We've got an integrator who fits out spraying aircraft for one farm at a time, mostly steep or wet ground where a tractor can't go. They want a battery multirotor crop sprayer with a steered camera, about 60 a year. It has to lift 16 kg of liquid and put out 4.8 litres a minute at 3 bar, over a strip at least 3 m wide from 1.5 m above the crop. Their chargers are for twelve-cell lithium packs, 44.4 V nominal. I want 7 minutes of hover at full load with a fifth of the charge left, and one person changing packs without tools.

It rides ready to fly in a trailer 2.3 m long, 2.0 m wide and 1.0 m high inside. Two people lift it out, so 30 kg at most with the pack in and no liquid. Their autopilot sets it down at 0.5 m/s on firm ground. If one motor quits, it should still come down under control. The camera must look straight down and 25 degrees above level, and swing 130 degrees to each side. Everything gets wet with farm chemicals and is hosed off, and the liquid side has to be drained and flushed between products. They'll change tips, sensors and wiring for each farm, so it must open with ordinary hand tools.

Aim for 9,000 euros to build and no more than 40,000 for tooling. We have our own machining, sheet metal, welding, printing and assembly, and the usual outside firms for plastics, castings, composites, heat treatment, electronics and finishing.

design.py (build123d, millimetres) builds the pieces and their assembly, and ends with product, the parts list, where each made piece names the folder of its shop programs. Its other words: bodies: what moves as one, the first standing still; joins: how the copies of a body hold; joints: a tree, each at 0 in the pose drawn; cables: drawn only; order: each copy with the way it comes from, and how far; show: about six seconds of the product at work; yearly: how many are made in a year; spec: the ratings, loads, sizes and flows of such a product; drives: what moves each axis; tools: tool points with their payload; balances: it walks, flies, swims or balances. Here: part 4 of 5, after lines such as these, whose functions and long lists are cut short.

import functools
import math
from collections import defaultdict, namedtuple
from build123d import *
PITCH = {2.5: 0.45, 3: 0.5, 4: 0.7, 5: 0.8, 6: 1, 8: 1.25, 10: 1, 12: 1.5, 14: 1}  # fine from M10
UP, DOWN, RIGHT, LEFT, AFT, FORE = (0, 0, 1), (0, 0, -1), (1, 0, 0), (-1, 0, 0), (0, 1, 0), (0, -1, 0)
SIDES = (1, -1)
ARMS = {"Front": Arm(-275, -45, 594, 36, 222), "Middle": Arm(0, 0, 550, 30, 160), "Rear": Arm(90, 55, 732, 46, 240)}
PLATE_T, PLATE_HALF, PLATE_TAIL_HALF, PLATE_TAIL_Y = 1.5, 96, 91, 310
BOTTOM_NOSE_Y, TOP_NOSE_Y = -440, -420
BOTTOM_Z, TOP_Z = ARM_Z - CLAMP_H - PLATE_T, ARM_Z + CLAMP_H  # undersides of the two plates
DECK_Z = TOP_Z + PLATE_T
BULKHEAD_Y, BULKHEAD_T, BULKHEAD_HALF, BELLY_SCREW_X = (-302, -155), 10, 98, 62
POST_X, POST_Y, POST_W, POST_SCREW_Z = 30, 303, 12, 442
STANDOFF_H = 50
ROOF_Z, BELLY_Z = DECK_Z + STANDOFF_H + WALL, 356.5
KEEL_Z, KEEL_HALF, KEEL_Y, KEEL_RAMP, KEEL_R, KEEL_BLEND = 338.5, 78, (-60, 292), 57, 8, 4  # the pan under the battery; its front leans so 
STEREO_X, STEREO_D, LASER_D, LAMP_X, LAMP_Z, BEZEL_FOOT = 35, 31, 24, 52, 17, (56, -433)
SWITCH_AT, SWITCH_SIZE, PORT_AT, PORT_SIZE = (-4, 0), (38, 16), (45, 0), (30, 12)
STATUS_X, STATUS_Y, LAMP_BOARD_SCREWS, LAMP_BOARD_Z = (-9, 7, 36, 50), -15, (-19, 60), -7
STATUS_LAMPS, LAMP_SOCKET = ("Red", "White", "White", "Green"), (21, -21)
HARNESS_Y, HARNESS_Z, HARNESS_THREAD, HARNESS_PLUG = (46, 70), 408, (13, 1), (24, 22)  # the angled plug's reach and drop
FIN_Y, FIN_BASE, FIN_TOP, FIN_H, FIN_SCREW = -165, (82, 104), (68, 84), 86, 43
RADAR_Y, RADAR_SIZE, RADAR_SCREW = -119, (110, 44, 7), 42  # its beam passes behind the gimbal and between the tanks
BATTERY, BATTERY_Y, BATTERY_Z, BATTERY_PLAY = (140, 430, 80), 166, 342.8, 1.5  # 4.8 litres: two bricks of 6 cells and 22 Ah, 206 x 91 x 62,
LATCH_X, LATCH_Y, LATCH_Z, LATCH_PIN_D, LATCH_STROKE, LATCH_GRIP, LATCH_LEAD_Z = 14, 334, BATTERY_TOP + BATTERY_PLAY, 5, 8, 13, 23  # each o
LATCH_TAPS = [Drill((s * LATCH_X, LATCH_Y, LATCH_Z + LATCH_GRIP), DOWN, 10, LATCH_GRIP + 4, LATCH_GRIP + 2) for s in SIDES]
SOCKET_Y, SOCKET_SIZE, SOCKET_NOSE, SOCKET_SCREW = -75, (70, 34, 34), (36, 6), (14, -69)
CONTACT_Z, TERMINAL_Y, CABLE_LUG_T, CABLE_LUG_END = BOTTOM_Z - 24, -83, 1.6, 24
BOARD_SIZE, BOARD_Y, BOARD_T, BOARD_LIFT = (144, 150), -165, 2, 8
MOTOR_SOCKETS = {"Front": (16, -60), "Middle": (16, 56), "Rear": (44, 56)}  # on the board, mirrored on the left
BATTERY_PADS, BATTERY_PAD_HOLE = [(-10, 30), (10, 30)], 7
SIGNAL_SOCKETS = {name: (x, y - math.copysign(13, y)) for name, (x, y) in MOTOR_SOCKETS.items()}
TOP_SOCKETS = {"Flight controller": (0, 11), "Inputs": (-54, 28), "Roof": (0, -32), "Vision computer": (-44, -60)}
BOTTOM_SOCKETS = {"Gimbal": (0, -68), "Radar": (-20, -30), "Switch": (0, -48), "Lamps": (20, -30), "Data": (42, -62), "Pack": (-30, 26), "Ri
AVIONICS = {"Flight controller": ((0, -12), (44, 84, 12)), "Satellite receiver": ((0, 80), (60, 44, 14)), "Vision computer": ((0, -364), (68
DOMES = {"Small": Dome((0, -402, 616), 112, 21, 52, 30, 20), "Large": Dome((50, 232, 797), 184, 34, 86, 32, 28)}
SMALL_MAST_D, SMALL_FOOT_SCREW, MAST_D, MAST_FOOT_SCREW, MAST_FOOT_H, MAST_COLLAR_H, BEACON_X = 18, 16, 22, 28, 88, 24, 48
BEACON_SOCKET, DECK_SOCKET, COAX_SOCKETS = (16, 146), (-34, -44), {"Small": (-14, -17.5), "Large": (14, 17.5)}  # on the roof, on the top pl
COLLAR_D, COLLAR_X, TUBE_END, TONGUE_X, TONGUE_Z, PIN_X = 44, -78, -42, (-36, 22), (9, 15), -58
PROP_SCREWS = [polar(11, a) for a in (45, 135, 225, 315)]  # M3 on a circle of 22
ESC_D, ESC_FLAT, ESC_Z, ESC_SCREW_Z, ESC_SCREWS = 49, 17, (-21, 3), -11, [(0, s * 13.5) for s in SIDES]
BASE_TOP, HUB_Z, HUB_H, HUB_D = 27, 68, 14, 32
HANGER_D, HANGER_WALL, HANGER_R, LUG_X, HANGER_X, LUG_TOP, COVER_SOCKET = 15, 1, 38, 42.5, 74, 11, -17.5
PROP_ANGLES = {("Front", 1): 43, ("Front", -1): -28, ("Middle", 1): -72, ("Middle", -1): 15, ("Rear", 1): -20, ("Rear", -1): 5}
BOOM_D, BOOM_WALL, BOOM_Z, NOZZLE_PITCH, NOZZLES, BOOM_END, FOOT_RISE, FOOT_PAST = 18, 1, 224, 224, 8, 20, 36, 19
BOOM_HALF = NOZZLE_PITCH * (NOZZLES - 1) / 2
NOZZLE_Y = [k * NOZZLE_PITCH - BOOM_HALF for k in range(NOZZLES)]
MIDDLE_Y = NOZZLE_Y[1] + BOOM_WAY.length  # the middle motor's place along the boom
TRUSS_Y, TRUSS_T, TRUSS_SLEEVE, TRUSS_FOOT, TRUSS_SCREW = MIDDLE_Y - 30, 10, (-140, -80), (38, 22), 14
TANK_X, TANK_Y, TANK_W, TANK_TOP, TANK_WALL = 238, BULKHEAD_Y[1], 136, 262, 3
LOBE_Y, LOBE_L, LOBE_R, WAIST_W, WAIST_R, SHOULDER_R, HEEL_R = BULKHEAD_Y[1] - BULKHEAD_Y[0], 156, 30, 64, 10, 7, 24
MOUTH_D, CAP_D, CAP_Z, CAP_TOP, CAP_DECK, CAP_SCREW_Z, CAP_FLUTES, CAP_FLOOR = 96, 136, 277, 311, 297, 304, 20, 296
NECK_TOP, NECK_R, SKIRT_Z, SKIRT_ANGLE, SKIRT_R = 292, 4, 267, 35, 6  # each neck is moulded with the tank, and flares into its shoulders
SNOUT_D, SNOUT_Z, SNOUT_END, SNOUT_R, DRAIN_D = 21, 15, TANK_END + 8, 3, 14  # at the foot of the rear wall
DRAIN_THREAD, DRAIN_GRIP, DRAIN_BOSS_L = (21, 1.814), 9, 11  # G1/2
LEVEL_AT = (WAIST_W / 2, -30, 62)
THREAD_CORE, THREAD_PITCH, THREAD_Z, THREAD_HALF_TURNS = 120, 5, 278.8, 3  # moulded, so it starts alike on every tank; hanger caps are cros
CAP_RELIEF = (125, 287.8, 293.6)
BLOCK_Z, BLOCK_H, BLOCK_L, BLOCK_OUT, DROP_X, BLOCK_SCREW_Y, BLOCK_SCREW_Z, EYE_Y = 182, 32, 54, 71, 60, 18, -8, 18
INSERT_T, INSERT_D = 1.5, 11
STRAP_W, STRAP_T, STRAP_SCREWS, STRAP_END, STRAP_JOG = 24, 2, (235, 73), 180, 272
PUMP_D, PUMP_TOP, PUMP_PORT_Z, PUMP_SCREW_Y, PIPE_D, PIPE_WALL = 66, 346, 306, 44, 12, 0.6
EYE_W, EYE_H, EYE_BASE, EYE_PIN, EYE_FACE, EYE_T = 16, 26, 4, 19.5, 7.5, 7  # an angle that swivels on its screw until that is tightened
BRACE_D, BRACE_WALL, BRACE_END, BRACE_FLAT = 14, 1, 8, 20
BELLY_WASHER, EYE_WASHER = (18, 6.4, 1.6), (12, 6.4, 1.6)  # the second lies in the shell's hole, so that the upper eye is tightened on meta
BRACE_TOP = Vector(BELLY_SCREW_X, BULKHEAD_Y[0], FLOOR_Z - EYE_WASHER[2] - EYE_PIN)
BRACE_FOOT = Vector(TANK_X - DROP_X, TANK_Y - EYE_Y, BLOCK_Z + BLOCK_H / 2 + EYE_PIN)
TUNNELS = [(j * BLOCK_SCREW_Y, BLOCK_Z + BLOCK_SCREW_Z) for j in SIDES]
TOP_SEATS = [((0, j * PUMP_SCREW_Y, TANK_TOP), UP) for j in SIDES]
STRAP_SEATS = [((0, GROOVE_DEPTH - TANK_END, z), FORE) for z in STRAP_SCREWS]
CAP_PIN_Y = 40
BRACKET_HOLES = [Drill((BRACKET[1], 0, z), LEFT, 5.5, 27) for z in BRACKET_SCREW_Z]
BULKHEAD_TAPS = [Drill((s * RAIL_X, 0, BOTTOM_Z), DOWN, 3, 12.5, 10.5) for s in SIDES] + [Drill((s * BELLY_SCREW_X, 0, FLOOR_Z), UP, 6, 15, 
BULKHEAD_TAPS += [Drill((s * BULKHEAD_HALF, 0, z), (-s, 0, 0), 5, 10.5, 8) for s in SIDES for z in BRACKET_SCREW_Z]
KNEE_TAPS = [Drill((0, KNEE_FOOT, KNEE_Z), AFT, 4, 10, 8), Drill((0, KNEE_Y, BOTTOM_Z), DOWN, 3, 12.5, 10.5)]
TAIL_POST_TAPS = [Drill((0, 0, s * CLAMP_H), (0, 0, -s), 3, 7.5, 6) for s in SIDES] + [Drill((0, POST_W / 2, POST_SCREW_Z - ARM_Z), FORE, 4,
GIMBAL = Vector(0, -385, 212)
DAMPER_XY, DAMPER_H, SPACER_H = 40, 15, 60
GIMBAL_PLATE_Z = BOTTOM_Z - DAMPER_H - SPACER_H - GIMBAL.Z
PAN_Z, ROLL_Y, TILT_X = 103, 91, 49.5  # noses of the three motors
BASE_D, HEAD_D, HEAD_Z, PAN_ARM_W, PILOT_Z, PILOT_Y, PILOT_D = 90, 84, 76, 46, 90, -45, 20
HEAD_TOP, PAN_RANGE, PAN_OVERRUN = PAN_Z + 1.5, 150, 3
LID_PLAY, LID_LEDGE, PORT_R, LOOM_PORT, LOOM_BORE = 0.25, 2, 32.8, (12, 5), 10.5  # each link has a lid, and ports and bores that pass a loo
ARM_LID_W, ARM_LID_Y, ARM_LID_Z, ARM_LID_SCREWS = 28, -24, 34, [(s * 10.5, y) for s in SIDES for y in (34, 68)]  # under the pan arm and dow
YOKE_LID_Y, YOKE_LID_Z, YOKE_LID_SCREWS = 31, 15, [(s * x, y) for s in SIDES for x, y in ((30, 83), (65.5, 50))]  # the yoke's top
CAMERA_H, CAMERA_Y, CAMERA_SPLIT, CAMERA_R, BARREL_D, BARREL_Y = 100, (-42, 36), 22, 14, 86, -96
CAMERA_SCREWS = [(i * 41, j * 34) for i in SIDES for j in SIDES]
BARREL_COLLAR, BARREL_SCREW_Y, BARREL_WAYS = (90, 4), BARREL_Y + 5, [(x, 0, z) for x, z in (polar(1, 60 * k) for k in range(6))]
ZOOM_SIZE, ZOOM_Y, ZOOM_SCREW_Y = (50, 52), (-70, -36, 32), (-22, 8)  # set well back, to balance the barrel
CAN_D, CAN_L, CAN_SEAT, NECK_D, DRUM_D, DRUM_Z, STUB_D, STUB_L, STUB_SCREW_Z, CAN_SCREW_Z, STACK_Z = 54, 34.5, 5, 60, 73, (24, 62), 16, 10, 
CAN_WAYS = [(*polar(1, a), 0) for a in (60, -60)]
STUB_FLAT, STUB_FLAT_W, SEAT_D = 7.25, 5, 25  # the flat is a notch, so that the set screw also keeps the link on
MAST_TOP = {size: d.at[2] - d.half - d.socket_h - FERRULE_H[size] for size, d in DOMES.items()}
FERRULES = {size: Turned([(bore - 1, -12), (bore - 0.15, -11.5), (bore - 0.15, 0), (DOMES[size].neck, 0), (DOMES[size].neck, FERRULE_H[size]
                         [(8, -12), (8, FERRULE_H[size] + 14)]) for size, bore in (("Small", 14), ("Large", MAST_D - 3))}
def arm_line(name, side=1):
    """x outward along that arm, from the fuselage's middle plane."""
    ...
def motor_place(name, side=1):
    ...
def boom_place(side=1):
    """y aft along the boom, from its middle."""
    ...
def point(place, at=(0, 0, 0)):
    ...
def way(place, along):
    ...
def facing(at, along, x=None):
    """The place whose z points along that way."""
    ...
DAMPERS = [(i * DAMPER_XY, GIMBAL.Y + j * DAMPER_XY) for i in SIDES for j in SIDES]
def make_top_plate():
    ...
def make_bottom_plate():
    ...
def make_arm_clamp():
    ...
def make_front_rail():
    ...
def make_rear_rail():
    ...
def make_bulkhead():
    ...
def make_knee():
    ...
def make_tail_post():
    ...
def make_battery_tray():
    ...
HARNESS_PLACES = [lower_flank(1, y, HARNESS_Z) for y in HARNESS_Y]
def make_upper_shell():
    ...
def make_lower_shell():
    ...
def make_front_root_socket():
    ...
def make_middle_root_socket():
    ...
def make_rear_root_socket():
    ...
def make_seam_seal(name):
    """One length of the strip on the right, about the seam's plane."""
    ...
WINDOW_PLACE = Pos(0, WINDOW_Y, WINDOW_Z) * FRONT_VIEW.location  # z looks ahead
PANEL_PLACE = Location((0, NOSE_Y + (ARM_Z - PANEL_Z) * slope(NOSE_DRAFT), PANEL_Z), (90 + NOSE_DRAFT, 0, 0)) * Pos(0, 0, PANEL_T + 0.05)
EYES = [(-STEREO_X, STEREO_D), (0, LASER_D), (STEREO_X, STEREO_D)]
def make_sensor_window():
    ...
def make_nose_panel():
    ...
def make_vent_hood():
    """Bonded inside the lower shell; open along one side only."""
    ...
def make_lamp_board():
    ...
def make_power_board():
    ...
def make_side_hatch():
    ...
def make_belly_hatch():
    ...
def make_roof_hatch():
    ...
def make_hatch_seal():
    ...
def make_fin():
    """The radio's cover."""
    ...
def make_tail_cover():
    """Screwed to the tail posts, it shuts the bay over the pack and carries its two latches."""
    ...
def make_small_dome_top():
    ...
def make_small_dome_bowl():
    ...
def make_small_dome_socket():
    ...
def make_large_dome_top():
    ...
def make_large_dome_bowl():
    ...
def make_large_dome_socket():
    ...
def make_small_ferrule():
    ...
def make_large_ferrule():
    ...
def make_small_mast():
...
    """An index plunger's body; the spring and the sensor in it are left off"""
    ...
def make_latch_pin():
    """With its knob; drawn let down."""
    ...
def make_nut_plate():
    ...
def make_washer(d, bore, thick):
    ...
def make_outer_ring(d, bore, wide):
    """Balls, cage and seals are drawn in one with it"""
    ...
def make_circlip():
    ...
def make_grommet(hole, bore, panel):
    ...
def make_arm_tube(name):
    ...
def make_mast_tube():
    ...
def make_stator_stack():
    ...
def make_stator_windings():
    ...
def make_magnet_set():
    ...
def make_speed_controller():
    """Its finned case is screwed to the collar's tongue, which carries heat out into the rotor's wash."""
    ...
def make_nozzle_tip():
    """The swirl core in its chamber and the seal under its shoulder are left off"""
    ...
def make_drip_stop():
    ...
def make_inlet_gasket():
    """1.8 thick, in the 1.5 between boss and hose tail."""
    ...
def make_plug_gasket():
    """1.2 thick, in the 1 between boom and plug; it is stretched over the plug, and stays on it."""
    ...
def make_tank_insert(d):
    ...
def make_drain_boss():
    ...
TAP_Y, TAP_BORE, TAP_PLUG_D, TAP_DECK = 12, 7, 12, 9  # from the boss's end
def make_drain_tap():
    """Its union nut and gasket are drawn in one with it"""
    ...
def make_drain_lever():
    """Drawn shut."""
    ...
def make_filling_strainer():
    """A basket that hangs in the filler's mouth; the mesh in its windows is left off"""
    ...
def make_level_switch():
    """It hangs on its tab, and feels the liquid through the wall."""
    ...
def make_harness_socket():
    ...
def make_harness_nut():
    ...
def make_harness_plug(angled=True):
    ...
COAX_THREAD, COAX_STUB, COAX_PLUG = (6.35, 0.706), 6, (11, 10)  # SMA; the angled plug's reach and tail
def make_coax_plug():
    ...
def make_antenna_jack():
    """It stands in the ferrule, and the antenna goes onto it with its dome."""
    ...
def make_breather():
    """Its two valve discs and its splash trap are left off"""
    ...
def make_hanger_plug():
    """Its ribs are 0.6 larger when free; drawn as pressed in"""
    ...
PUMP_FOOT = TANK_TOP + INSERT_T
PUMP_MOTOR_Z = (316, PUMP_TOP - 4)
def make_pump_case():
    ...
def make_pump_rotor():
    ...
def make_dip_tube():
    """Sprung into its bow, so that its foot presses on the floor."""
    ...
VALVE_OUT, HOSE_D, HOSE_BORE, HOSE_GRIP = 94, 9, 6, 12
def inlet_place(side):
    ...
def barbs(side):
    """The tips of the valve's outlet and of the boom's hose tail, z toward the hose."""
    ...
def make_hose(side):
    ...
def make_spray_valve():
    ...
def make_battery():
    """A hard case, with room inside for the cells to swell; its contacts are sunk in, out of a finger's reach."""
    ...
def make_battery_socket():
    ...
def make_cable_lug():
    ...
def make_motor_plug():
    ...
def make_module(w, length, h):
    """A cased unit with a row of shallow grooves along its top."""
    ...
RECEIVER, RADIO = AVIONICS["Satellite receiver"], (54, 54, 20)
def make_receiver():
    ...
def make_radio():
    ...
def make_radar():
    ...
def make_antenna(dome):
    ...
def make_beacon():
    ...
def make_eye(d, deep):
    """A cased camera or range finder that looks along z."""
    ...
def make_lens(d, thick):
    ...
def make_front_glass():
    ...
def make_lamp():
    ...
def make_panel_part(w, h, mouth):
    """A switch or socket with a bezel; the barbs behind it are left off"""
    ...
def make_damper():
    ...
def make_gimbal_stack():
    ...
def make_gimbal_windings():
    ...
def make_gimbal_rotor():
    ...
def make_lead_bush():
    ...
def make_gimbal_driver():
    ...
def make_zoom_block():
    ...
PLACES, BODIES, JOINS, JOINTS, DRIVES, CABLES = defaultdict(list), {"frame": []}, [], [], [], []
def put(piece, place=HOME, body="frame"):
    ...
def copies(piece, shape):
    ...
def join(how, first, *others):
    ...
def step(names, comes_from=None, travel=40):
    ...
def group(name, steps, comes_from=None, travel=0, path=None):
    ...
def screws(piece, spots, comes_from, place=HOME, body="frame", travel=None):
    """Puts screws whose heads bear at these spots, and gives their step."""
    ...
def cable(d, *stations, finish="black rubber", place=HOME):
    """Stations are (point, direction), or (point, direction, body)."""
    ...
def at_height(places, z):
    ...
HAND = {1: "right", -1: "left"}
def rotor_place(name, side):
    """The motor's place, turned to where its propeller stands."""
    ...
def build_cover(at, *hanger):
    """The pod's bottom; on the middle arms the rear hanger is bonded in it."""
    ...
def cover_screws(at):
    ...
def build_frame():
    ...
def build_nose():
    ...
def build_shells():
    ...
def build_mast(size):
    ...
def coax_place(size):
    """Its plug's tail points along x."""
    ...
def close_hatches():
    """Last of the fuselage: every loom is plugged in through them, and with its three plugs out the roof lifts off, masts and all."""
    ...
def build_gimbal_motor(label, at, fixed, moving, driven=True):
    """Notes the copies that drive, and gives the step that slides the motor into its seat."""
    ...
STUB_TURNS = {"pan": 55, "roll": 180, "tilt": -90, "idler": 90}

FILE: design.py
def can_screws(piece, at, radius, body):
    return [s for along in CAN_WAYS for s in screws(piece, [(along[0] * radius, along[1] * radius, CAN_SCREW_Z)], along, at, body)]


def hub(label, at, link, body):
    join("glue", link, copy := put("Gimbal hub", at * Rot(0, 0, STUB_TURNS[label]), body))
    return step(copy, way(at, UP), 15)


def stub_screw(at, comes_from, body):
    return screws("ISO4026 M4x5", [Vector(point(at, (0, 0, STUB_SCREW_Z))) + Vector(comes_from) * (STUB_FLAT + 5)], comes_from, body=body, travel=55)


def build_gimbal():
    at = Pos(GIMBAL)
    pan_at, roll_at = at * PAN_PLACE, at * ROLL_PLACE
    case, ring_at = put("Camera case", at, "camera"), at * facing((0, BARREL_Y, 0), FORE, RIGHT)
    lens_ring, glass = put("Lens ring", ring_at, "camera"), put("Front glass", ring_at * Pos(0, 0, 1), "camera")
    join("glue", lens_ring, glass)
    camera = step(case) + step(put("Zoom block", at, "camera"), AFT, 130) + screws("ISO7380 M3x30", [(0, y, -CAMERA_H / 2) for y in ZOOM_SCREW_Y], DOWN, at, "camera")
    camera += step(lens_ring, FORE) + step(glass, FORE) + step(put("Camera back", at, "camera"), AFT)
    for x, _, z in BARREL_WAYS:
        camera += screws("TAPPING 2.2x9.5", [(x * BARREL_D / 2, BARREL_SCREW_Y, z * BARREL_D / 2)], (x, 0, z), at, "camera")
    camera += screws("TAPPING 2.9x9.5", [(x, CAMERA_SPLIT + 2, z) for x, z in CAMERA_SCREWS], AFT, at, "camera", 30)
    camera += hub("tilt", at * TILT_PLACES[0], case, "camera") + hub("idler", at * TILT_PLACES[1], case, "camera")
    yoke = step(fork := put("Yoke", at, "yoke")) + hub("roll", roll_at, fork, "yoke") + group("camera", camera, FORE, 100)
    for label, place in zip(("tilt", "idler"), TILT_PLACES):
        place, out = at * place, way(place, UP)
        yoke += build_gimbal_motor(label, place, "yoke", "camera", label == "tilt") + stub_screw(place, STUB_WAYS["tilt"], "camera")
        cover = step(drum := put("Drum cover", place, "yoke"))
        if label == "idler":  # on foam tape, where it makes up part of the tilt motor's weight
            join("glue", drum, controller := put("Gimbal controller", place * Pos(0, 0, DRUM_Z[1] - 1.5) * Rot(180, 0, 0), "yoke"))
            cover += step(controller, way(place, DOWN))
        yoke += group(label + " cover", cover, out, 45) + can_screws("ISO7380 M3x16", place, DRUM_D / 2, "yoke")
    yoke += step(put("Yoke lid", at, "yoke"), UP, 40) + screws("TAPPING 2.2x6.5", at_height(YOKE_LID_SCREWS, YOKE_LID_Z - 1.5), UP, at, "yoke", 16)  # over its two looms, whose plugs hang out of the hub
    arm, pilot_at = put("Pan arm", at, "pan arm"), at * facing((0, PILOT_Y + 1.8, PILOT_Z), FORE)
    pilot = [put("Pilot camera", pilot_at, "pan arm"), put("Pilot camera lens", pilot_at * Pos(0, 0, -2), "pan arm")]
    join("glue", arm, pilot[0])
    head = step(arm) + hub("pan", pan_at, arm, "pan arm") + step(pilot, FORE) + build_gimbal_motor("roll", roll_at, "pan arm", "yoke")
    steps = group("gimbal base", step(put("Gimbal base", at)) + build_gimbal_motor("pan", pan_at, "frame", "pan arm") + can_screws("ISO7380 M3x25", pan_at, BASE_D / 2, "frame"), DOWN, 60)
    steps += screws("ISO7380 M4x12", at_height(DAMPERS, GIMBAL.Z + GIMBAL_PLATE_Z - 4), DOWN)
    for name, on, moves, axis, span in (("pan", "frame", "pan arm", UP, [-PAN_RANGE, PAN_RANGE]), ("roll", "pan arm", "yoke", AFT, [-35, 35]), ("tilt", "yoke", "camera", RIGHT, [-30, 90])):
        JOINTS.append({"name": name, "type": "hinge", "on": on, "moves": moves, "at": list(GIMBAL), "axis": list(axis), "range": span})
    steps += group("gimbal head", head, DOWN, 60) + stub_screw(pan_at, STUB_WAYS["pan"], "pan arm")  # the looms that hang from the pan shaft are laid in the open arm
    steps += step(put("Pan arm lid", at, "pan arm"), Vector(0, -1, -1).normalized(), 20) + screws("TAPPING 2.2x6.5", at_height(ARM_LID_SCREWS, HEAD_Z), DOWN, at, "pan arm")
    steps += group("yoke", yoke, FORE, 220) + stub_screw(roll_at, STUB_WAYS["roll"], "yoke")  # its looms go through the roll shaft, and all three are plugged on the roll driver
    return steps + step(put("Drum cover", roll_at, "pan arm"), AFT, 45) + can_screws("ISO7380 M3x16", roll_at, DRUM_D / 2, "pan arm")


def screw_on(label, cap, at, fittings):
    """The gasket is folded into the cap, and the cap goes onto its neck with what it carries."""
    gasket = {"put": [put("Cap gasket", at * Pos(0, 0, CAP_RELIEF[2] - GASKET[2]))], "in_place": "opened"}
    built, fitted = group(f"{label} {cap.lower()}", [*step(put(cap, at)), gasket, *fittings], UP, NECK_TOP - CAP_Z + 3)
    return [built, {**fitted, "lead": THREAD_PITCH, "at": list(point(at))}]


def build_tank(side):
    label, middle, inward, outward = HAND[side], Pos(side * TANK_X, TANK_Y, 0), (-side, 0, 0), (side, 0, 0)
    out_at, in_at = (middle * Rot(0, 0, 90 - 90 * s * side) for s in SIDES)
    tank = put("Tank", middle)
    steps = step(tank)
    for seats, piece in (([*TOP_SEATS, (LEVEL_AT, RIGHT)], "Tank insert M5"), (STRAP_SEATS, "Tank insert M6"), ([((0, SNOUT_END, SNOUT_Z), AFT)], "Drain boss")):
        for spot, along in seats:
            join("weld", tank, insert := put(piece, middle * facing(spot, along)))  # spin-welded
            steps += step(insert, along, 15)
    drain, snout = f"{label} drain", middle * Pos(0, SNOUT_END + DRAIN_BOSS_L, SNOUT_Z)
    tap = [put("Drain tap", snout), put("Drain lever", snout, drain)]
    JOINTS.append({"name": drain, "type": "hinge", "on": "frame", "moves": drain, "at": list(point(snout, (0, TAP_Y, 0))), "axis": list(UP), "range": [0, 90], "holds_by": tap})
    steps += step(tap, AFT, 15) + step([put("Tank pin", out_at * facing((BLOCK_IN, y, z), RIGHT)) for y, z in TUNNELS], outward, WAIST_W + 5)
    rotor = f"{label} pump"
    pump, dip = [put("Pump", out_at), put("Pump rotor", out_at, rotor)], put("Dip tube", middle)
    join("press", pump[0], dip)  # a push-in port, whose collet and O-ring grip the tube
    JOINTS.append({"name": rotor, "type": "hinge", "on": "frame", "moves": rotor, "at": list(point(middle, (0, 0, PUMP_MOTOR_Z[0]))), "axis": list(UP)})
    DRIVES.append({"joint": rotor, "by": pump, "rated": 0.12, "peak": 0.3, "speed": 3000 * 6})
    steps += step(put("Pump grommet", middle * Pos(0, 0, TANK_TOP)), UP) + step(pump, UP, 60) + screws("ISO7380 M5x12", [(x, y, PUMP_FOOT + 4) for (x, y, _), _ in TOP_SEATS], UP, middle)
    steps += [{"put": [dip], "in_place": "threaded"}]  # through the front mouth, and up into the pump
    lobes = [middle * Pos(0, s * LOBE_Y, 0) for s in (-1, 1)]
    stations = [Pos(0, y, 0) * Rot(0, 0, 90 - 90 * side) for y in BULKHEAD_Y]
    hanger = step(put("Front carrier", stations[0]), UP) + screws("ISO4762 M5x60", [(0, CAP_PIN_Y, CAP_SCREW_Z)], AFT, lobes[0], travel=92)  # the carrier is the cap's wrench, and swings clear over the pump
    steps += screw_on(label, "Hanger cap", lobes[0], hanger) + step(put("Filling strainer", lobes[1] * Pos(0, 0, NECK_TOP)), UP, 60)
    steps += screw_on(label, "Filler cap", lobes[1], step(put("Breather", lobes[1] * Pos(0, 0, CAP_TOP)), UP))
    level_at = middle * facing(LEVEL_AT, RIGHT, AFT)
    steps += step(put("Level switch", level_at), RIGHT, 15) + screws("ISO7380 M5x8", [(0, 0, INSERT_T + 2)], UP, level_at) + step(put("Tank strap", middle), FORE, 60)
    for spot, along in STRAP_SEATS:
        steps += screws("ISO7380 M6x10", [Vector(spot) + Vector(along) * (INSERT_T + STRAP_T)], along, middle)
    steps += screws("ISO7380 M6x16", [(0, -CAP_D / 2 - STRAP_T, CAP_SCREW_Z)], FORE, lobes[0])
    pipe, valve = put("Delivery pipe", out_at), put("Spray valve", out_at * Pos(0, 0, BLOCK_Z))
    steps += group(label + " valve", step(valve) + step(pipe, UP), outward, 60)  # the pipe is shut in between two push-in ports with O-rings
    steps += screws("ISO7380 M5x12", [(VALVE_IN + 4, y, z) for y, z in TUNNELS], RIGHT, out_at)
    top, foot = (Vector(side * p.X, p.Y, p.Z) for p in (BRACE_TOP, BRACE_FOOT))
    face = Vector(side * abs(top.Y - foot.Y), -abs(top.X - foot.X)).normalized()  # the way that the brace's flats look, toward the eyes
    lying = lambda spot, along: facing(spot, along, (-face).cross(Vector(along)))
    beside, seats = face * (EYE_FACE - BRACE_WALL), (foot - Vector(0, 0, EYE_PIN), top + Vector(0, 0, EYE_PIN))
    block = step(put("Carrier block", in_at * Pos(0, 0, BLOCK_Z))) + step(put("Brace eye", lying(seats[0], UP)), UP) + screws("ISO7380 M6x16", [(0, 0, EYE_BASE)], UP, Pos(seats[0]), travel=45)
    block += step(put("Brace", lying(foot + beside, top - foot)), (top - foot).normalized(), 30) + screws("ISO7380 M5x8", [foot + beside - face * BRACE_WALL], -face)
    block += step(put("Rear carrier", stations[1]), UP) + screws("ISO7380 M5x25", [(BLOCK_OUT, 0, BLOCK_Z)], RIGHT, in_at)
    steps += group(label + " carrier block", block, inward, 80) + screws("ISO7380 M6x16", [(BLOCK_IN + BLOCK_FLANGE, y, z) for y, z in TUNNELS], RIGHT, in_at, travel=55)
    steps += step([put("Carrier bracket", at) for at in stations], UP)
    steps = step(put("Eye washer", Pos(seats[1])), DOWN, 10) + group(label + " tank", steps, path=[[side * 40, 0, 0], [0, 0, -450]])
    for at in stations:
        steps += screws("ISO7380 M5x30", [hole.at for hole in BRACKET_HOLES], RIGHT, at)
    steps += step(put("Brace eye", lying(seats[1], DOWN)), face, 25) + screws("ISO7380 M6x16", [(0, 0, -EYE_BASE)], DOWN, Pos(seats[1]), travel=45)
    plug_at = HARNESS_PLACES[side < 0]
    return steps + screws("ISO7380 M5x8", [top + beside - face * BRACE_WALL], -face) + step(put("Harness plug", plug_at), way(plug_at, UP), 15)


def build_boom(side):
    label, at, pod_at = HAND[side], boom_place(side), motor_place("Middle", side)
    tube_at, aft, fore = at * Rot(0, 0, 90 - 90 * side), way(at, AFT), way(at, FORE)
    tube, outlets, inlet = put("Boom", tube_at), [at * Pos(0, y, 0) for y in NOZZLE_Y], inlet_place(side)
    post_y = (NOZZLE_Y[1 + side], NOZZLE_Y[-1])  # the front hanger swivels in its lug: its foot points ahead on the left and aft on the right
    bosses, inlet_boss, posts = [put("Nozzle boss", p) for p in outlets], put("Nozzle boss", inlet), [put("Boom post", at * Pos(0, y, 0)) for y in post_y]
    join("weld", tube, *bosses, inlet_boss, *posts)  # TIG; then anodised as one
    inboard = way(inlet, DOWN)
    steps = step(tube) + step(bosses, DOWN) + step(inlet_boss, inboard) + step(posts, UP)
    for s, along in ((1, aft), (-1, fore)):
        end = at * facing((0, s * (BOOM_HALF + BOOM_END), 0), (0, s, 0))
        join("weld", tube, bush := put("Boom bush", end))
        steps += step(bush, along) + step(put("Plug gasket", end), along) + step(put("Boom plug", end), along)
    for piece in ("Drip stop", "Nozzle stem", "Nozzle nut", "Nozzle tip"):
        steps += step([put(piece, p) for p in outlets], DOWN, 70)
    for piece in ("Inlet gasket", "Hose tail", "Nozzle nut"):
        steps += step(put(piece, inlet), inboard, 50)
    for name, place in (("Front", at * Pos(0, NOZZLE_Y[1], 0) * Rot(0, 0, 90 - 90 * side)), ("Rear", at * Pos(0, MIDDLE_Y, 0))):
        join("press", hanger := put(f"{name} hanger", place), plug := put("Hanger plug", place * facing(hanger_path(name)[-1], AFT)))
        steps += step(hanger, way(place, FORE)) + step(plug, way(place, AFT), 15)
    steps += screws("ISO4026 M6x8", [(0, y, FOOT_RISE + HANGER_D / 2 + 8) for y in post_y], UP, at, travel=30) + build_cover(pod_at, hanger)
    steps = group(label + " boom", steps, path=[[0, 0, -60], [side * 150, 0, 0], [0, 0, -220]]) + cover_screws(pod_at) + screws("ISO4026 M8x8", [(HANGER_X + HANGER_D / 2 + 8, 0, 0)], RIGHT, motor_place("Front", side))
    foot = at * Pos(0, TRUSS_Y, 0)
    join("clamp", hose := put(f"{label.title()} hose"), *(clips := [put("Hose clip", barb * Pos(0, 0, -HOSE_GRIP / 2)) for barb in barbs(side)]))
    for clip, barb in zip(clips, barbs(side)):
        steps += step(clip, way(barb, UP), HOSE_GRIP)
    steps += [{"put": [hose], "in_place": "threaded"}]  # through its clips and onto both barbs; the clips are pinched last
    return steps + step(put("Truss cap", foot), DOWN) + screws("TAPPING 3.5x19", [(s * TRUSS_SCREW, 0, -9) for s in SIDES], DOWN, foot)


def rotor_hand(name, side):
    """1 turns anticlockwise seen from above; neighbours turn against each other."""
    return side * (-1 if name == "Middle" else 1)

def build_propellers():
    steps = []
    for name, side in PROP_ANGLES:
        at, rotor = rotor_place(name, side), f"{name.lower()} {HAND[side]} rotor"
        piece = f"{HAND[rotor_hand(name, side)].title()}-hand propeller"
        steps += step(put(piece, at * Pos(0, 0, HUB_Z + HUB_H / 2), rotor), UP) + step(put("Propeller cap", at, rotor), UP) + screws("ISO4762 M3x30", at_height(PROP_SCREWS, 85.5), UP, at, rotor)
    return steps


def build_battery():
    lifted = {pin: [0, 0, LATCH_STROKE] for hand in HAND.values() for pin in BODIES[f"{hand} latch"]}
    return [{**step(put("Battery", Pos(0, BATTERY_Y, BATTERY_Z)), AFT, BATTERY[1])[0], "aside": lifted}]


# Every screw that goes into metal is locked with medium thread-locker.
ORDER = build_frame() + build_nose() + build_shells() + build_mast("Small") + build_mast("Large") + build_gimbal() + close_hatches()
ORDER += build_tank(1) + build_tank(-1) + build_boom(1) + build_boom(-1)
ORDER += build_propellers() + build_battery()  # the pack last, so that no motor can start under the fitter's hands


BOARD_TOP, BOARD_BOTTOM = BOTTOM_Z + PLATE_T + BOARD_LIFT + BOARD_T, BOTTOM_Z + PLATE_T + BOARD_LIFT
RED, GREY = "red rubber", "grey rubber"


def on_board(at, z, side=1):
    return side * at[0], BOARD_Y + at[1], z


def unit_face(unit, looks, across=0, z=7):
    """A spot on the front or the back of a unit on the deck."""
    (x, y), size = AVIONICS[unit]
    return x + across, y + looks[1] * size[1] / 2, DECK_Z + z


def wire_motor(name, side):
    at, line, socket = motor_place(name, side), arm_line(name, side), MOTOR_SOCKETS[name]
    leaves, out, start = (FORE if name == "Front" else AFT), way(at, RIGHT), ARMS[name].start
    between = {"Front": [], "Middle": [(6, -34, 457)], "Rear": [(19, -24, 468), (13, 60, 461)]}[name]
    plug = Vector(on_board(socket, BOARD_TOP + 18, side)) + Vector(leaves) * 5.5
    cores = [(4.5, finish, s * 2.4, 0, [(plug + Vector(s * 2.4, 0, 0), leaves)]) for s, finish in ((1, RED), (-1, "black rubber"))]
    signal = [(on_board(SIGNAL_SOCKETS[name], BOARD_TOP + z, side), UP) for z in (0, 16)] + [(on_board(socket, BOARD_TOP + 27, side), leaves)]
    for d, finish, shift, rise, first in (*cores, (2, GREY, 0, 6, signal)):
        beside = -shift * leaves[1]
        mouth = point(line, (start + 3, beside - 6 * side * (name == "Middle"), rise))
        cable(d, *first, *(((side * x + shift, y, z + rise), AFT) for x, y, z in between), (mouth, out), *((point(at, (x, beside, rise - 4)), out) for x in (COLLAR_X, -ESC_FLAT)), finish=finish)


def wire_deck():
    for (x, y), finish in zip(BATTERY_PADS, ("black rubber", RED)):
        low, end = BOTTOM_Z - SOCKET_SIZE[2] - 4.2, TERMINAL_Y - CABLE_LUG_END
        cable(8, ((x, end, low), FORE), (on_board((x, y), low + end - BOARD_Y - y), UP), (on_board((x, y), BOARD_BOTTOM), UP), finish=finish)
    cable(4, (on_board(BOTTOM_SOCKETS["Pack"], BOARD_BOTTOM), DOWN), ((-29, -118, 412), AFT), ((-27, SOCKET_Y - SOCKET_SIZE[1] / 2, 412), AFT))
    cable(5, (on_board(TOP_SOCKETS["Flight controller"], BOARD_TOP), UP), (on_board(TOP_SOCKETS["Flight controller"], 467), UP), ((0, -134, 487), AFT), (unit_face("Flight controller", FORE), AFT), finish=GREY)
    cable(4, (on_board(TOP_SOCKETS["Inputs"], BOARD_TOP), UP), (on_board(TOP_SOCKETS["Inputs"], 467), UP), ((-38, -120, 487), (0.7, 0.7, 0)), (unit_face("Flight controller", FORE, -10), AFT), finish=GREY)
    cable(3, (on_board(TOP_SOCKETS["Vision computer"], BOARD_TOP), UP), (on_board(TOP_SOCKETS["Vision computer"], 478), UP), ((-42, -241, 493), FORE), (unit_face("Vision computer", AFT, -28, 13), FORE))
    cable(3, (on_board(BOTTOM_SOCKETS["Radar"], BOARD_BOTTOM), DOWN), (on_board(BOTTOM_SOCKETS["Radar"], 412), DOWN), ((-18, -160, 380), AFT), ((0, RADAR_Y, BELLY_Z + 6), DOWN), ((0, RADAR_Y, BELLY_Z), DOWN))
    cable(3, (unit_face("Satellite receiver", FORE), FORE), (unit_face("Flight controller", AFT), FORE))
    for s in SIDES:  # the latches' sensors
        x, z = s * LATCH_X, LATCH_Z + LATCH_LEAD_Z
        cable(2, ((x, LATCH_Y - 5, z), FORE), ((x, POST_Y, z), FORE), ((s * 4 - 15, 240, DECK_Z), (0, -0.7, 0.7)), ((s * 2 - 38, 130, 488), FORE), ((s * 2 - 38, 62, 488), FORE), (unit_face("Flight controller", AFT, s * 2 - 16), FORE))


def wire_roof():
    """What is fast to the upper shell is clipped under it, and ends in three plugs below the hatch."""
    x, y = DECK_SOCKET
    radio_y, roof_y, tail, low = FIN_Y + 6 - RADIO[1] / 2, FIN_Y - 30, (x, y - HARNESS_PLUG[1], DECK_Z + HARNESS_PLUG[0]), DECK_Z - 9
    cable(3, (on_board(TOP_SOCKETS["Roof"], BOARD_TOP), UP), (on_board(TOP_SOCKETS["Roof"], 460), UP), ((-28, -160, 472), AFT), ((-30, -110, 472), AFT), ((x, y - 16, 452), AFT), ((x - 2, y, low), UP))
    cable(3, (unit_face("Vision computer", AFT, 2, 13), AFT), ((-8, -250, 492), AFT), ((-24, -165, 476), AFT), ((-27, -110, 476), AFT), ((x + 4, y - 16, 456), AFT), ((x + 2, y, low), UP))
    cable(4, (tail, FORE), ((-16, roof_y + 30, 508), FORE), ((0, roof_y, ROOF_Z - 4), UP), ((0, roof_y, ROOF_Z), UP), ((0, radio_y + 4, ROOF_Z + 12), (0, 0.8, 0.6)))
    cable(3, (tail, FORE), ((0, -104, 510), RIGHT), ((40, -60, 516), AFT), ((40, 96, 510), AFT), ((*BEACON_SOCKET, ROOF_Z - 20), (-0.3, 0.3, 0.9)), ((*BEACON_SOCKET, ROOF_Z - 9), UP))
    small, large = (Vector(*dome.at[:2], MAST_TOP[size] + FERRULES[size].outside[-1][1]) for size, dome in DOMES.items())
    fore, aft = (point(coax_place(size), (COAX_PLUG[1], 0, COAX_PLUG[0])) for size in DOMES)
    cable(3, (small, DOWN), ((0, small.Y, 524), DOWN), ((-2, small.Y + 15, 509), AFT), ((10, -240, 518), AFT), ((-12, -20, 518), AFT), (fore, AFT))
    cable(3, (large, DOWN), ((large.X, large.Y, 522), DOWN), ((large.X - 12, large.Y - 14, 503), (-0.65, -0.75, -0.1)), ((6, 146, 500), FORE), (aft, FORE))
    beacon = Vector(large.X + BEACON_X, large.Y, MAST_TOP["Large"] - 35)
    cable(4, (beacon, (-0.3, -0.2, -1)), ((58, 195, 644), (-0.75, -0.55, -0.35)), ((*BEACON_SOCKET, 590), DOWN), ((*BEACON_SOCKET, ROOF_Z + HARNESS_PLUG[0] + 7), DOWN))


def wire_nose():
    for socket, lane, at in (("Switch", -18, (*SWITCH_AT, -16)), ("Lamps", 20, (*LAMP_SOCKET, LAMP_BOARD_Z - 1.6)), ("Data", 54, (PORT_AT[0] + 9, PORT_AT[1], -16))):
        x, y, _ = start = on_board(BOTTOM_SOCKETS[socket], BOARD_BOTTOM)
        cable(3, (start, DOWN), ((x, y, 422), DOWN), ((x, y - 20, 402), FORE), ((lane, -330, 402), FORE), (point(PANEL_PLACE, at), way(PANEL_PLACE, UP)))
    for x, d in EYES:
        lane = x * 0.8 if x else -7
        cable(2, (point(WINDOW_PLACE, (lane, 0.35 * d, -24)), AFT), ((lane, TOP_NOSE_Y, DECK_Z + 2.5), (0, 1, 0.2)), (unit_face("Vision computer", FORE, lane), AFT))
    for s in SIDES:
        cable(1.5, (point(WINDOW_PLACE, (s * LAMP_X, LAMP_Z, -9)), AFT), ((s * LAMP_X, -430, 488), AFT), (unit_face("Vision computer", FORE, s * 30, 13), AFT))


def wire_pumps():
    for side, at, low in zip(SIDES, HARNESS_PLACES, (HARNESS_Z, HARNESS_Z - 8)):
        x, start_y, _ = start = on_board(BOTTOM_SOCKETS[f"{HAND[side].title()} pump"], BOARD_BOTTOM)
        y, out_at = at.position.Y, Pos(side * TANK_X, TANK_Y, 0) * Rot(0, 0, 90 - 90 * side)
        across = [] if side > 0 else [((-18, -104, 378), RIGHT), ((48, -104, 382), RIGHT)]  # under the pack's leads
        cable(4, (start, DOWN), ((x, start_y + 30, low), AFT), ((x, BULKHEAD_Y[1] + 8, low), AFT), *across, ((78, -66, low), AFT), ((78, y - 18, low), AFT), (point(at, (0, 0, -9)), way(at, UP)))
        outside = [((150, 20, 336), (0.4, -0.9, -0.1))] if side > 0 else [((84, y - 6, KEEL_Z - 5), LEFT), ((-70, 30, KEEL_Z - 5), (-0.8, -0.6, 0))]
        enters = Vector(side * 0.6, -0.8, 0)
        cable(7, (point(at, (0, -HARNESS_PLUG[1], HARNESS_PLUG[0])), way(at, FORE)), *outside, (Vector(side * TANK_X, TANK_Y, 330) - enters * (PUMP_D / 2 - 1), enters))
        cable(3, ((25.6, 19.2, 326), (0.8, 0.6, 0)), ((46, 32, 300), DOWN), ((DROP_X - 2, 32, BLOCK_Z + 19), DOWN), place=out_at)
        cable(3, ((25.6, -19.2, 326), (0.8, -0.6, 0)), ((42, -36, 300), DOWN), *(((36, -48, z), DOWN) for z in (250, 50)), ((36, LEVEL_AT[1] - 8, 40), AFT), place=Pos(side * TANK_X, TANK_Y, 0))


def wire_gimbal():
    """From driver to driver, along each axis through its hollow shaft, where the loom only twists."""
    at, board, apex, way_r = Pos(GIMBAL), CAN_L + 1.6, CAN_L + 17, PORT_R
    top = PAN_Z + board
    cable(3, (unit_face("Vision computer", FORE, 1, 12), FORE), ((1, DOMES["Small"].at[1], DECK_Z - 4), DOWN), ((0, GIMBAL.Y - 17, 400), DOWN), (point(at, (-4, -20, top)), DOWN))
    cable(4, (on_board(BOTTOM_SOCKETS["Gimbal"], BOARD_BOTTOM), DOWN), ((9, -262, 410), FORE), ((9, -335, 406), FORE), (point(at, (-2, 20, top + 24)), DOWN), (point(at, (-2, 20, top)), DOWN))
    for d, x, foot, tail in ((3, 1.8, 20, [((1.8, 10, PILOT_Z - 8.5), AFT, "pan arm"), ((0, 78, 88), AFT, "pan arm"), ((0, 100, 66), DOWN, "pan arm"), ((0, 99, way_r + 10), DOWN, "pan arm"), ((0, 109, way_r), AFT, "pan arm"),
                                           ((0, ROLL_Y + apex - 9.5, way_r), AFT, "pan arm"), ((-6.5, ROLL_Y + apex, 25), (-0.65, 0, -0.75), "pan arm"), ((-13, ROLL_Y + apex - 9.5, 17), FORE, "pan arm"), ((-13, ROLL_Y + board, 17), FORE, "pan arm")]),
                             (2, -1.8, -18.5, [((-1.8, -7, PILOT_Z - 5.5), FORE, "pan arm"), ((-1.8, PILOT_Y + 14, PILOT_Z - 3.5), FORE, "pan arm")])):
        bend = abs(foot - x) / 2
        cable(d, ((foot + x, 0, top), UP), ((foot + x, 0, top + 5), UP), ((foot / 2 + x, 0, top + 5 + bend), (-foot, 0, 0)), ((x, 0, top + 5), DOWN), ((x, 0, PAN_Z - STUB_L - 1.5), DOWN, "pan arm"), *tail, place=at)
    for s in SIDES:
        drum = TILT_X + apex
        loom = [((s * 21.8, ROLL_Y + board, -3), AFT, "pan arm"), ((s * 21.8, ROLL_Y + board + 5, -3), AFT, "pan arm"), ((s * 11.8, ROLL_Y + board + 15, -1.5), (-s, 0, 0.15), "pan arm"), ((s * 1.8, ROLL_Y + board + 5, 0), FORE, "pan arm"),
                ((s * 1.8, ROLL_Y - STUB_L - 1, 0), FORE, "yoke"), ((s * 11.3, 70.5, 0), (s, 0, 0), "yoke"), ((s * 44, 72, 0), (s, 0, 0), "yoke"), ((s * 57, 59, 0), FORE, "yoke"), ((s * 57, way_r + 10, 0), FORE, "yoke"),
                ((s * 67, way_r, 0), (s, 0, 0), "yoke"), ((s * (drum - 9.5), way_r, 0), (s, 0, 0), "yoke")]
        end = [((drum, 25, 6.5), (0, -0.75, 0.65), "yoke"), ((drum - 9.5, 17, 13), LEFT, "yoke"), ((TILT_X + board, 17, 13), LEFT, "yoke")] if s > 0 else [((-drum - 1, 22, 0), FORE, "yoke")]
        cable(3, *loom, *end, place=at)
    cable(3, ((-TILT_X - DRUM_Z[1] + 13.5, 0, 0), RIGHT, "yoke"), ((-TILT_X + STUB_L, 0, 0), RIGHT, "camera"), ((-ZOOM_SIZE[0] / 2, 0, 0), RIGHT, "camera"), place=at)


for name, side in PROP_ANGLES:
    wire_motor(name, side)
wire_deck()
wire_roof()
wire_nose()
wire_pumps()
wire_gimbal()


if __name__ == "__main__":
    assembly = Compound(children=[
        *copies("Top plate", make_top_plate()),  # Top plate
        *copies("Bottom plate", make_bottom_plate()),  # Bottom plate
        *copies("Arm clamp", make_arm_clamp()),  # Arm clamp
        *copies("Front rail", make_front_rail()),  # Front rail
        *copies("Rear rail", make_rear_rail()),  # Rear rail
        *copies("Bulkhead", make_bulkhead()),  # Bulkhead
        *copies("Knee", make_knee()),  # Knee
        *copies("Tail post", make_tail_post()),  # Tail post
        *copies("Battery tray", make_battery_tray()),  # Battery tray
        *copies("Upper shell", make_upper_shell()),  # Upper shell
        *copies("Lower shell", make_lower_shell()),  # Lower shell
        *copies("Front root socket", make_front_root_socket()),  # Front root socket
        *copies("Middle root socket", make_middle_root_socket()),  # Middle root socket
        *copies("Rear root socket", make_rear_root_socket()),  # Rear root socket
        *copies("Sensor window", make_sensor_window()),  # Sensor window
        *copies("Nose panel", make_nose_panel()),  # Nose panel
        *copies("Vent hood", make_vent_hood()),  # Vent hood
        *copies("Lamp board", make_lamp_board()),  # Lamp board
        *copies("Power board", make_power_board()),  # Power board
        *copies("Side hatch", make_side_hatch()),  # Side hatch
        *copies("Belly hatch", make_belly_hatch()),  # Belly hatch
        *copies("Roof hatch", make_roof_hatch()),  # Roof hatch
        *copies("Hatch seal", make_hatch_seal()),  # Hatch seal
        *copies("Fin", make_fin()),  # Fin
        *copies("Tail cover", make_tail_cover()),  # Tail cover
        *copies("Small dome top", make_small_dome_top()),  # Small dome top
        *copies("Small dome bowl", make_small_dome_bowl()),  # Small dome bowl
        *copies("Small dome socket", make_small_dome_socket()),  # Small dome socket
        *copies("Large dome top", make_large_dome_top()),  # Large dome top
        *copies("Large dome bowl", make_large_dome_bowl()),  # Large dome bowl
        *copies("Large dome socket", make_large_dome_socket()),  # Large dome socket
        *copies("Small ferrule", make_small_ferrule()),  # Small ferrule
        *copies("Large ferrule", make_large_ferrule()),  # Large ferrule
        *copies("Small mast", make_small_mast()),  # Small mast
        *copies("Mast foot", make_mast_foot()),  # Mast foot
        *copies("Mast collar", make_mast_collar()),  # Mast collar
        *copies("Collar", make_collar()),  # Collar
        *copies("Rear collar", make_collar()),  # Rear collar
        *copies("Pod", make_pod()),  # Pod
        *copies("Front pod", make_front_pod()),  # Front pod
        *copies("Pod cover", make_pod_cover()),  # Pod cover
        *copies("Hanger lug", make_hanger_lug()),  # Hanger lug
        *copies("Motor base", make_motor_base()),  # Motor base
        *copies("Bearing spacer", make_bearing_spacer()),  # Bearing spacer
        *copies("Motor shaft", make_motor_shaft()),  # Motor shaft
        *copies("Flux ring", make_flux_ring()),  # Flux ring
        *copies("Bell", make_bell()),  # Bell
        *copies("Propeller cap", make_propeller_cap()),  # Propeller cap
        *copies("Left-hand propeller", make_left_hand_propeller()),  # Left-hand propeller
        *copies("Right-hand propeller", make_right_hand_propeller()),  # Right-hand propeller
        *copies("Boom", make_boom()),  # Boom
        *copies("Boom bush", make_boom_bush()),  # Boom bush
        *copies("Nozzle boss", make_nozzle_boss()),  # Nozzle boss
        *copies("Boom post", make_boom_post()),  # Boom post
        *copies("Nozzle nut", make_nozzle_nut()),  # Nozzle nut
        *copies("Nozzle stem", make_nozzle_stem()),  # Nozzle stem
        *copies("Hose tail", make_hose_tail()),  # Hose tail
        *copies("Boom plug", make_boom_plug()),  # Boom plug
        *copies("Front hanger", make_front_hanger()),  # Front hanger
        *copies("Rear hanger", make_rear_hanger()),  # Rear hanger
        *copies("Right truss", make_right_truss()),  # Right truss
        *copies("Left truss", make_left_truss()),  # Left truss
        *copies("Truss cap", make_truss_cap()),  # Truss cap
        *copies("Tank", make_tank()),  # Tank
        *copies("Tank pin", make_tank_pin()),  # Tank pin
        *copies("Hanger cap", make_hanger_cap()),  # Hanger cap
        *copies("Filler cap", make_filler_cap()),  # Filler cap
        *copies("Cap gasket", make_cap_gasket()),  # Cap gasket
        *copies("Tank strap", make_tank_strap()),  # Tank strap
        *copies("Front carrier", make_front_carrier()),  # Front carrier
        *copies("Rear carrier", make_rear_carrier()),  # Rear carrier
        *copies("Delivery pipe", make_delivery_pipe()),  # Delivery pipe
        *copies("Carrier bracket", make_carrier_bracket()),  # Carrier bracket
        *copies("Carrier block", make_carrier_block()),  # Carrier block
        *copies("Brace eye", make_brace_eye()),  # Brace eye
        *copies("Brace", make_brace()),  # Brace
        *copies("Gimbal base", make_gimbal_base()),  # Gimbal base
        *copies("Pan arm", make_pan_arm()),  # Pan arm
        *copies("Pan arm lid", make_pan_arm_lid()),  # Pan arm lid
        *copies("Yoke", make_yoke()),  # Yoke
        *copies("Yoke lid", make_yoke_lid()),  # Yoke lid
        *copies("Drum cover", make_drum_cover()),  # Drum cover
        *copies("Gimbal can", make_gimbal_can()),  # Gimbal can
        *copies("Gimbal shaft", make_gimbal_shaft()),  # Gimbal shaft
        *copies("Gimbal hub", make_gimbal_hub()),  # Gimbal hub
        *copies("Bearing shield", make_bearing_shield()),  # Bearing shield
        *copies("Camera case", make_camera_case()),  # Camera case
        *copies("Camera back", make_camera_back()),  # Camera back
        *copies("Lens ring", make_lens_ring()),  # Lens ring
        *copies("Front arm tube", make_arm_tube("Front")),  # Front arm tube
        *copies("Middle arm tube", make_arm_tube("Middle")),  # Middle arm tube
        *copies("Rear arm tube", make_arm_tube("Rear")),  # Rear arm tube
        *copies("Mast tube", make_mast_tube()),  # Mast tube
        *copies("Stator stack", make_stator_stack()),  # Stator stack
        *copies("Stator windings", make_stator_windings()),  # Stator windings
        *copies("Magnet set", make_magnet_set()),  # Magnet set
        *copies("Bearing 6901 outer ring", make_outer_ring(24, 16.3, 6)),  # Bearing 6901 outer ring
        *copies("Bearing 6901 inner ring", make_washer(15.8, 12, 6)),  # Bearing 6901 inner ring
        *copies("Bearing 6803 outer ring", make_outer_ring(26, 20.4, 5)),  # Bearing 6803 outer ring
        *copies("Bearing 6803 inner ring", make_washer(19.9, 17, 5)),  # Bearing 6803 inner ring
        *copies("Circlip", make_circlip()),  # Circlip
        *copies("Wave washer", make_washer(25.6, 22.4, 1)),  # Wave washer
        *copies("Speed controller", make_speed_controller()),  # Speed controller
        *copies("Drip stop", make_drip_stop()),  # Drip stop
        *copies("Nozzle tip", make_nozzle_tip()),  # Nozzle tip
        *copies("Tank insert M5", make_tank_insert(5)),  # Tank insert M5
        *copies("Tank insert M6", make_tank_insert(6)),  # Tank insert M6
        *copies("Drain boss", make_drain_boss()),  # Drain boss
        *copies("Drain tap", make_drain_tap()),  # Drain tap
        *copies("Drain lever", make_drain_lever()),  # Drain lever
        *copies("Filling strainer", make_filling_strainer()),  # Filling strainer
        *copies("Level switch", make_level_switch()),  # Level switch
        *copies("Breather", make_breather()),  # Breather
        *copies("Hanger plug", make_hanger_plug()),  # Hanger plug
        *copies("Inlet gasket", make_inlet_gasket()),  # Inlet gasket
        *copies("Plug gasket", make_plug_gasket()),  # Plug gasket
        *copies("Right hose", make_hose(1)),  # Right hose
        *copies("Left hose", make_hose(-1)),  # Left hose
        *copies("Hose clip", make_hose_clip()),  # Hose clip
        *copies("Pack buffer", make_pack_buffer()),  # Pack buffer
        *copies("Nose seal", make_seam_seal("Nose")),  # Nose seal
        *copies("Front seal", make_seam_seal("Front")),  # Front seal
        *copies("Rear seal", make_seam_seal("Rear")),  # Rear seal
        *copies("Tail seal", make_seam_seal("Tail")),  # Tail seal
        *copies("Nut plate", make_nut_plate()),  # Nut plate
        *copies("Belly washer", make_washer(*BELLY_WASHER)),  # Belly washer
        *copies("Eye washer", make_washer(*EYE_WASHER)),  # Eye washer
        *copies("Pump", make_pump_case()),  # Pump
        *copies("Pump rotor", make_pump_rotor()),  # Pump rotor
        *copies("Dip tube", make_dip_tube()),  # Dip tube
        *copies("Spray valve", make_spray_valve()),  # Spray valve
        *copies("Pump grommet", make_grommet(16, 12, TANK_WALL)),  # Pump grommet
        *copies("Harness socket", make_harness_socket()),  # Harness socket
        *copies("Harness nut", make_harness_nut()),  # Harness nut
        *copies("Harness plug", make_harness_plug()),  # Harness plug
        *copies("Beacon plug", make_harness_plug(angled=False)),  # Beacon plug
        *copies("Coax plug", make_coax_plug()),  # Coax plug
        *copies("Antenna jack", make_antenna_jack()),  # Antenna jack
        *copies("Battery", make_battery()),  # Battery
        *copies("Battery socket", make_battery_socket()),  # Battery socket
        *copies("Cable lug", make_cable_lug()),  # Cable lug
        *copies("Motor plug", make_motor_plug()),  # Motor plug
        *copies("Flight controller", make_module(*AVIONICS["Flight controller"][1])),  # Flight controller
        *copies("Satellite receiver", make_receiver()),  # Satellite receiver
        *copies("Vision computer", make_module(*AVIONICS["Vision computer"][1])),  # Vision computer
        *copies("Radio", make_radio()),  # Radio
        *copies("Terrain radar", make_radar()),  # Terrain radar
        *copies("Small antenna", make_antenna(DOMES["Small"])),  # Small antenna
        *copies("Large antenna", make_antenna(DOMES["Large"])),  # Large antenna
        *copies("Beacon", make_beacon()),  # Beacon
        *copies("Stereo camera", make_eye(STEREO_D, 24)),  # Stereo camera
        *copies("Stereo camera lens", make_lens(STEREO_D / 2, 3)),  # Stereo camera lens
        *copies("Range finder", make_eye(LASER_D, 24)),  # Range finder
        *copies("Range finder lens", make_lens(LASER_D / 2, 3)),  # Range finder lens
        *copies("Pilot camera", make_eye(PILOT_D, 12.2)),  # Pilot camera
        *copies("Pilot camera lens", make_lens(PILOT_D / 2, 3)),  # Pilot camera lens
        *copies("Green lamp", make_lamp()),  # Green lamp
        *copies("White lamp", make_lamp()),  # White lamp
        *copies("Red lamp", make_lamp()),  # Red lamp
        *copies("Power switch", make_panel_part(*SWITCH_SIZE, False)),  # Power switch
        *copies("Data socket", make_panel_part(*PORT_SIZE, True)),  # Data socket
        *copies("Damper", make_damper()),  # Damper
        *copies("Board standoff", make_standoff(3, 5.5, BOARD_LIFT)),  # Board standoff
        *copies("Roof standoff", make_standoff(3, 5.5, STANDOFF_H)),  # Roof standoff
        *copies("Gimbal standoff", make_standoff(4, 7, SPACER_H)),  # Gimbal standoff
        *copies("Gimbal stator", make_gimbal_stack()),  # Gimbal stator
        *copies("Gimbal windings", make_gimbal_windings()),  # Gimbal windings
        *copies("Gimbal rotor", make_gimbal_rotor()),  # Gimbal rotor
        *copies("Lead bush", make_lead_bush()),  # Lead bush
        *copies("Encoder magnet", make_washer(22, 17.04, 3)),  # Encoder magnet
        *copies("Gimbal driver", make_gimbal_driver()),  # Gimbal driver
        *copies("Gimbal controller", make_module(44, 44, 12)),  # Gimbal controller
        *copies("Zoom block", make_zoom_block()),  # Zoom block
        *copies("Front glass", make_front_glass()),  # Front glass
        *copies("Blind rivet", make_blind_rivet()),  # Blind rivet
        *copies("Clinch nut", make_clinch_nut()),  # Clinch nut
        *copies("Dowel", make_dowel()),  # Dowel
        *copies("Latch", make_latch()),  # Latch
        *copies("Latch pin", make_latch_pin()),  # Latch pin
        *copies("ISO4026 M4x5", make_screw("ISO4026 M4x5")),  # Set screw M4x5
        *copies("ISO4026 M6x8", make_screw("ISO4026 M6x8")),  # Set screw M6x8
        *copies("ISO4026 M8x8", make_screw("ISO4026 M8x8")),  # Set screw M8x8
        *copies("ISO4762 M2.5x8", make_screw("ISO4762 M2.5x8")),  # Cap screw M2.5x8
        *copies("ISO4762 M3x25", make_screw("ISO4762 M3x25")),  # Cap screw M3x25
        *copies("ISO4762 M3x30", make_screw("ISO4762 M3x30")),  # Cap screw M3x30
        *copies("ISO4762 M3x55", make_screw("ISO4762 M3x55")),  # Cap screw M3x55
        *copies("ISO4762 M3x60", make_screw("ISO4762 M3x60")),  # Cap screw M3x60
        *copies("ISO4762 M4x16", make_screw("ISO4762 M4x16")),  # Cap screw M4x16
        *copies("ISO4762 M5x60", make_screw("ISO4762 M5x60")),  # Cap screw M5x60
        *copies("ISO7380 M3x10", make_screw("ISO7380 M3x10")),  # Button screw M3x10
        *copies("ISO7380 M3x12", make_screw("ISO7380 M3x12")),  # Button screw M3x12
        *copies("ISO7380 M3x16", make_screw("ISO7380 M3x16")),  # Button screw M3x16
        *copies("ISO7380 M3x25", make_screw("ISO7380 M3x25")),  # Button screw M3x25
        *copies("ISO7380 M3x30", make_screw("ISO7380 M3x30")),  # Button screw M3x30
        *copies("ISO7380 M3x5", make_screw("ISO7380 M3x5")),  # Button screw M3x5
        *copies("ISO7380 M3x6", make_screw("ISO7380 M3x6")),  # Button screw M3x6
        *copies("ISO7380 M3x8", make_screw("ISO7380 M3x8")),  # Button screw M3x8
        *copies("ISO7380 M4x12", make_screw("ISO7380 M4x12")),  # Button screw M4x12
        *copies("ISO7380 M4x16", make_screw("ISO7380 M4x16")),  # Button screw M4x16
        *copies("ISO7380 M4x6", make_screw("ISO7380 M4x6")),  # Button screw M4x6
        *copies("ISO7380 M5x12", make_screw("ISO7380 M5x12")),  # Button screw M5x12
        *copies("ISO7380 M5x25", make_screw("ISO7380 M5x25")),  # Button screw M5x25
        *copies("ISO7380 M5x30", make_screw("ISO7380 M5x30")),  # Button screw M5x30
        *copies("ISO7380 M5x8", make_screw("ISO7380 M5x8")),  # Button screw M5x8
        *copies("ISO7380 M6x10", make_screw("ISO7380 M6x10")),  # Button screw M6x10
        *copies("ISO7380 M6x12", make_screw("ISO7380 M6x12")),  # Button screw M6x12
        *copies("ISO7380 M6x16", make_screw("ISO7380 M6x16")),  # Button screw M6x16
        *copies("TAPPING 2.2x6.5", make_screw("TAPPING 2.2x6.5")),  # Tapping screw 2.2x6.5
        *copies("TAPPING 2.2x9.5", make_screw("TAPPING 2.2x9.5")),  # Tapping screw 2.2x9.5
        *copies("TAPPING 2.9x9.5", make_screw("TAPPING 2.9x9.5")),  # Tapping screw 2.9x9.5
        *copies("TAPPING 3.5x19", make_screw("TAPPING 3.5x19")),  # Tapping screw 3.5x19
    ])

BLACK, SILVER, WHITE, DYED, CARBON = "#1e1e20 anodised aluminium", "aluminium", "#e8e8e8 plastic", "#242426 plastic", "#2c2c2e plastic"
DRAIN_TAP = "quarter-turn drain tap with union nut G1/2, FKM seals, bore 7 and hose spigot 10"
PLUNGER = "sprung index plunger M10 x 1 with knob, pin 5, stroke 8, spring 5 to 18 N, with position sensor, IP67"


def thread(male, d, pitch, start, end):
    return {"male": male, "d": d, "pitch": pitch, "from": [0, 0, start], "to": [0, 0, end]}


def tapped(holes):
    return [{"male": False, "d": h.d, "pitch": PITCH[h.d], "from": list(h.at), "to": list(Vector(h.at) + Vector(h.along) * h.tap)} for h in holes]


def made(folder, material, finish, **more):
    return {"folder": folder, "material": material, "finish": finish, **more}


def bought(name, material, finish, grams, *holes, male=(), **more):
    threads = tapped(holes) + [thread(True, *t) for t in male]
    return {"bought": name, "material": material, "finish": finish, "grams": grams, **({"threads": threads} if threads else {}), **more}


def spinning(turns):
    return {f"{name.lower()} {HAND[side]} rotor": rotor_hand(name, side) * 360 * turns for name, side in PROP_ANGLES}


def spraying(turns):
    return {**spinning(turns), **{f"{hand} pump": 360 * turns for hand in HAND.values()}}


product = {
    "name": "Six-rotor crop-spraying drone",
    "yearly": 60,
    "pieces": {
        "Top plate": made("top_plate", "aluminium 7075-T6", BLACK),
        "Bottom plate": made("bottom_plate", "aluminium 6061-T6", BLACK),
        "Arm clamp": made("arm_clamp", "aluminium 6061-T6", BLACK),
        "Front rail": made("front_rail", "aluminium 6063-T6", SILVER),
        "Rear rail": made("rear_rail", "aluminium 6063-T6", SILVER),
        "Bulkhead": made("bulkhead", "aluminium 6061-T6", SILVER, threads=tapped(BULKHEAD_TAPS)),
        "Knee": made("knee", "aluminium 6061-T6", SILVER, threads=tapped(KNEE_TAPS)),
        "Tail post": made("tail_post", "aluminium 6061-T6", SILVER, threads=tapped(TAIL_POST_TAPS)),

        "Battery tray": made("battery_tray", "aluminium 5052-H32", SILVER),
        "Upper shell": made("upper_shell", "ASA", WHITE),
        "Lower shell": made("lower_shell", "ASA", WHITE),
        "Front root socket": made("front_root_socket", "PA12", DYED),
        "Middle root socket": made("middle_root_socket", "PA12", DYED),
        "Rear root socket": made("rear_root_socket", "PA12", DYED),
        "Sensor window": made("sensor_window", "PA12", "#3a3a3c plastic"),
        "Nose panel": made("nose_panel", "PA12", "#d2d3d4 plastic"),
        "Vent hood": made("vent_hood", "PA12", DYED),
        "Lamp board": made("lamp_board", "FR4", "green"),
        "Power board": made("power_board", "FR4", "black"),
        "Side hatch": made("side_hatch", "PA12", "#9a9ca0 plastic"),
        "Belly hatch": made("belly_hatch", "ASA", "#3a3a3c plastic"),
        "Roof hatch": made("roof_hatch", "ASA", WHITE),
        "Hatch seal": made("hatch_seal", "foam", "grey rubber"),
        "Fin": made("fin", "PA12", WHITE),
        "Tail cover": made("tail_cover", "PA12", WHITE, threads=tapped(LATCH_TAPS)),
        "Small dome top": made("small_dome_top", "PA12", WHITE),
        "Small dome bowl": made("small_dome_bowl", "PA12", WHITE),
        "Small dome socket": made("small_dome_socket", "PA12", DYED),
        "Large dome top": made("large_dome_top", "PA12", WHITE),
        "Large dome bowl": made("large_dome_bowl", "PA12", WHITE),
        "Large dome socket": made("large_dome_socket", "PA12", DYED),
        "Small ferrule": made("small_ferrule", "aluminium 6061-T6", SILVER),
        "Large ferrule": made("large_ferrule", "aluminium 6061-T6", SILVER),
        "Small mast": made("small_mast", "aluminium 6061-T6", BLACK),
        "Mast foot": made("mast_foot", "PA12", DYED),
        "Mast collar": made("mast_collar", "PA12", DYED),
        "Collar": made("collar", "aluminium 6061-T6", SILVER),
        "Rear collar": made("collar", "aluminium 6061-T6", BLACK),
        "Pod": made("pod", "PA12", CARBON),
        "Front pod": made("front_pod", "PA12", CARBON),
        "Pod cover": made("pod_cover", "aluminium 6061-T6", SILVER),
        "Hanger lug": made("hanger_lug", "aluminium 6061-T6", SILVER),
        "Motor base": made("motor_base", "aluminium 6061-T6", BLACK),
        "Bearing spacer": made("bearing_spacer", "aluminium 6061-T6", SILVER),
        "Motor shaft": made("motor_shaft", "stainless steel 303", "stainless steel"),
        "Flux ring": made("flux_ring", "mild steel S235", "#141414 paint"),
        "Bell": made("bell", "aluminium 6061-T6", BLACK),
        "Propeller cap": made("propeller_cap", "aluminium 6061-T6", SILVER),
        "Left-hand propeller": made("left_hand_propeller", "PA6-GF30", "#4a4a4c plastic"),
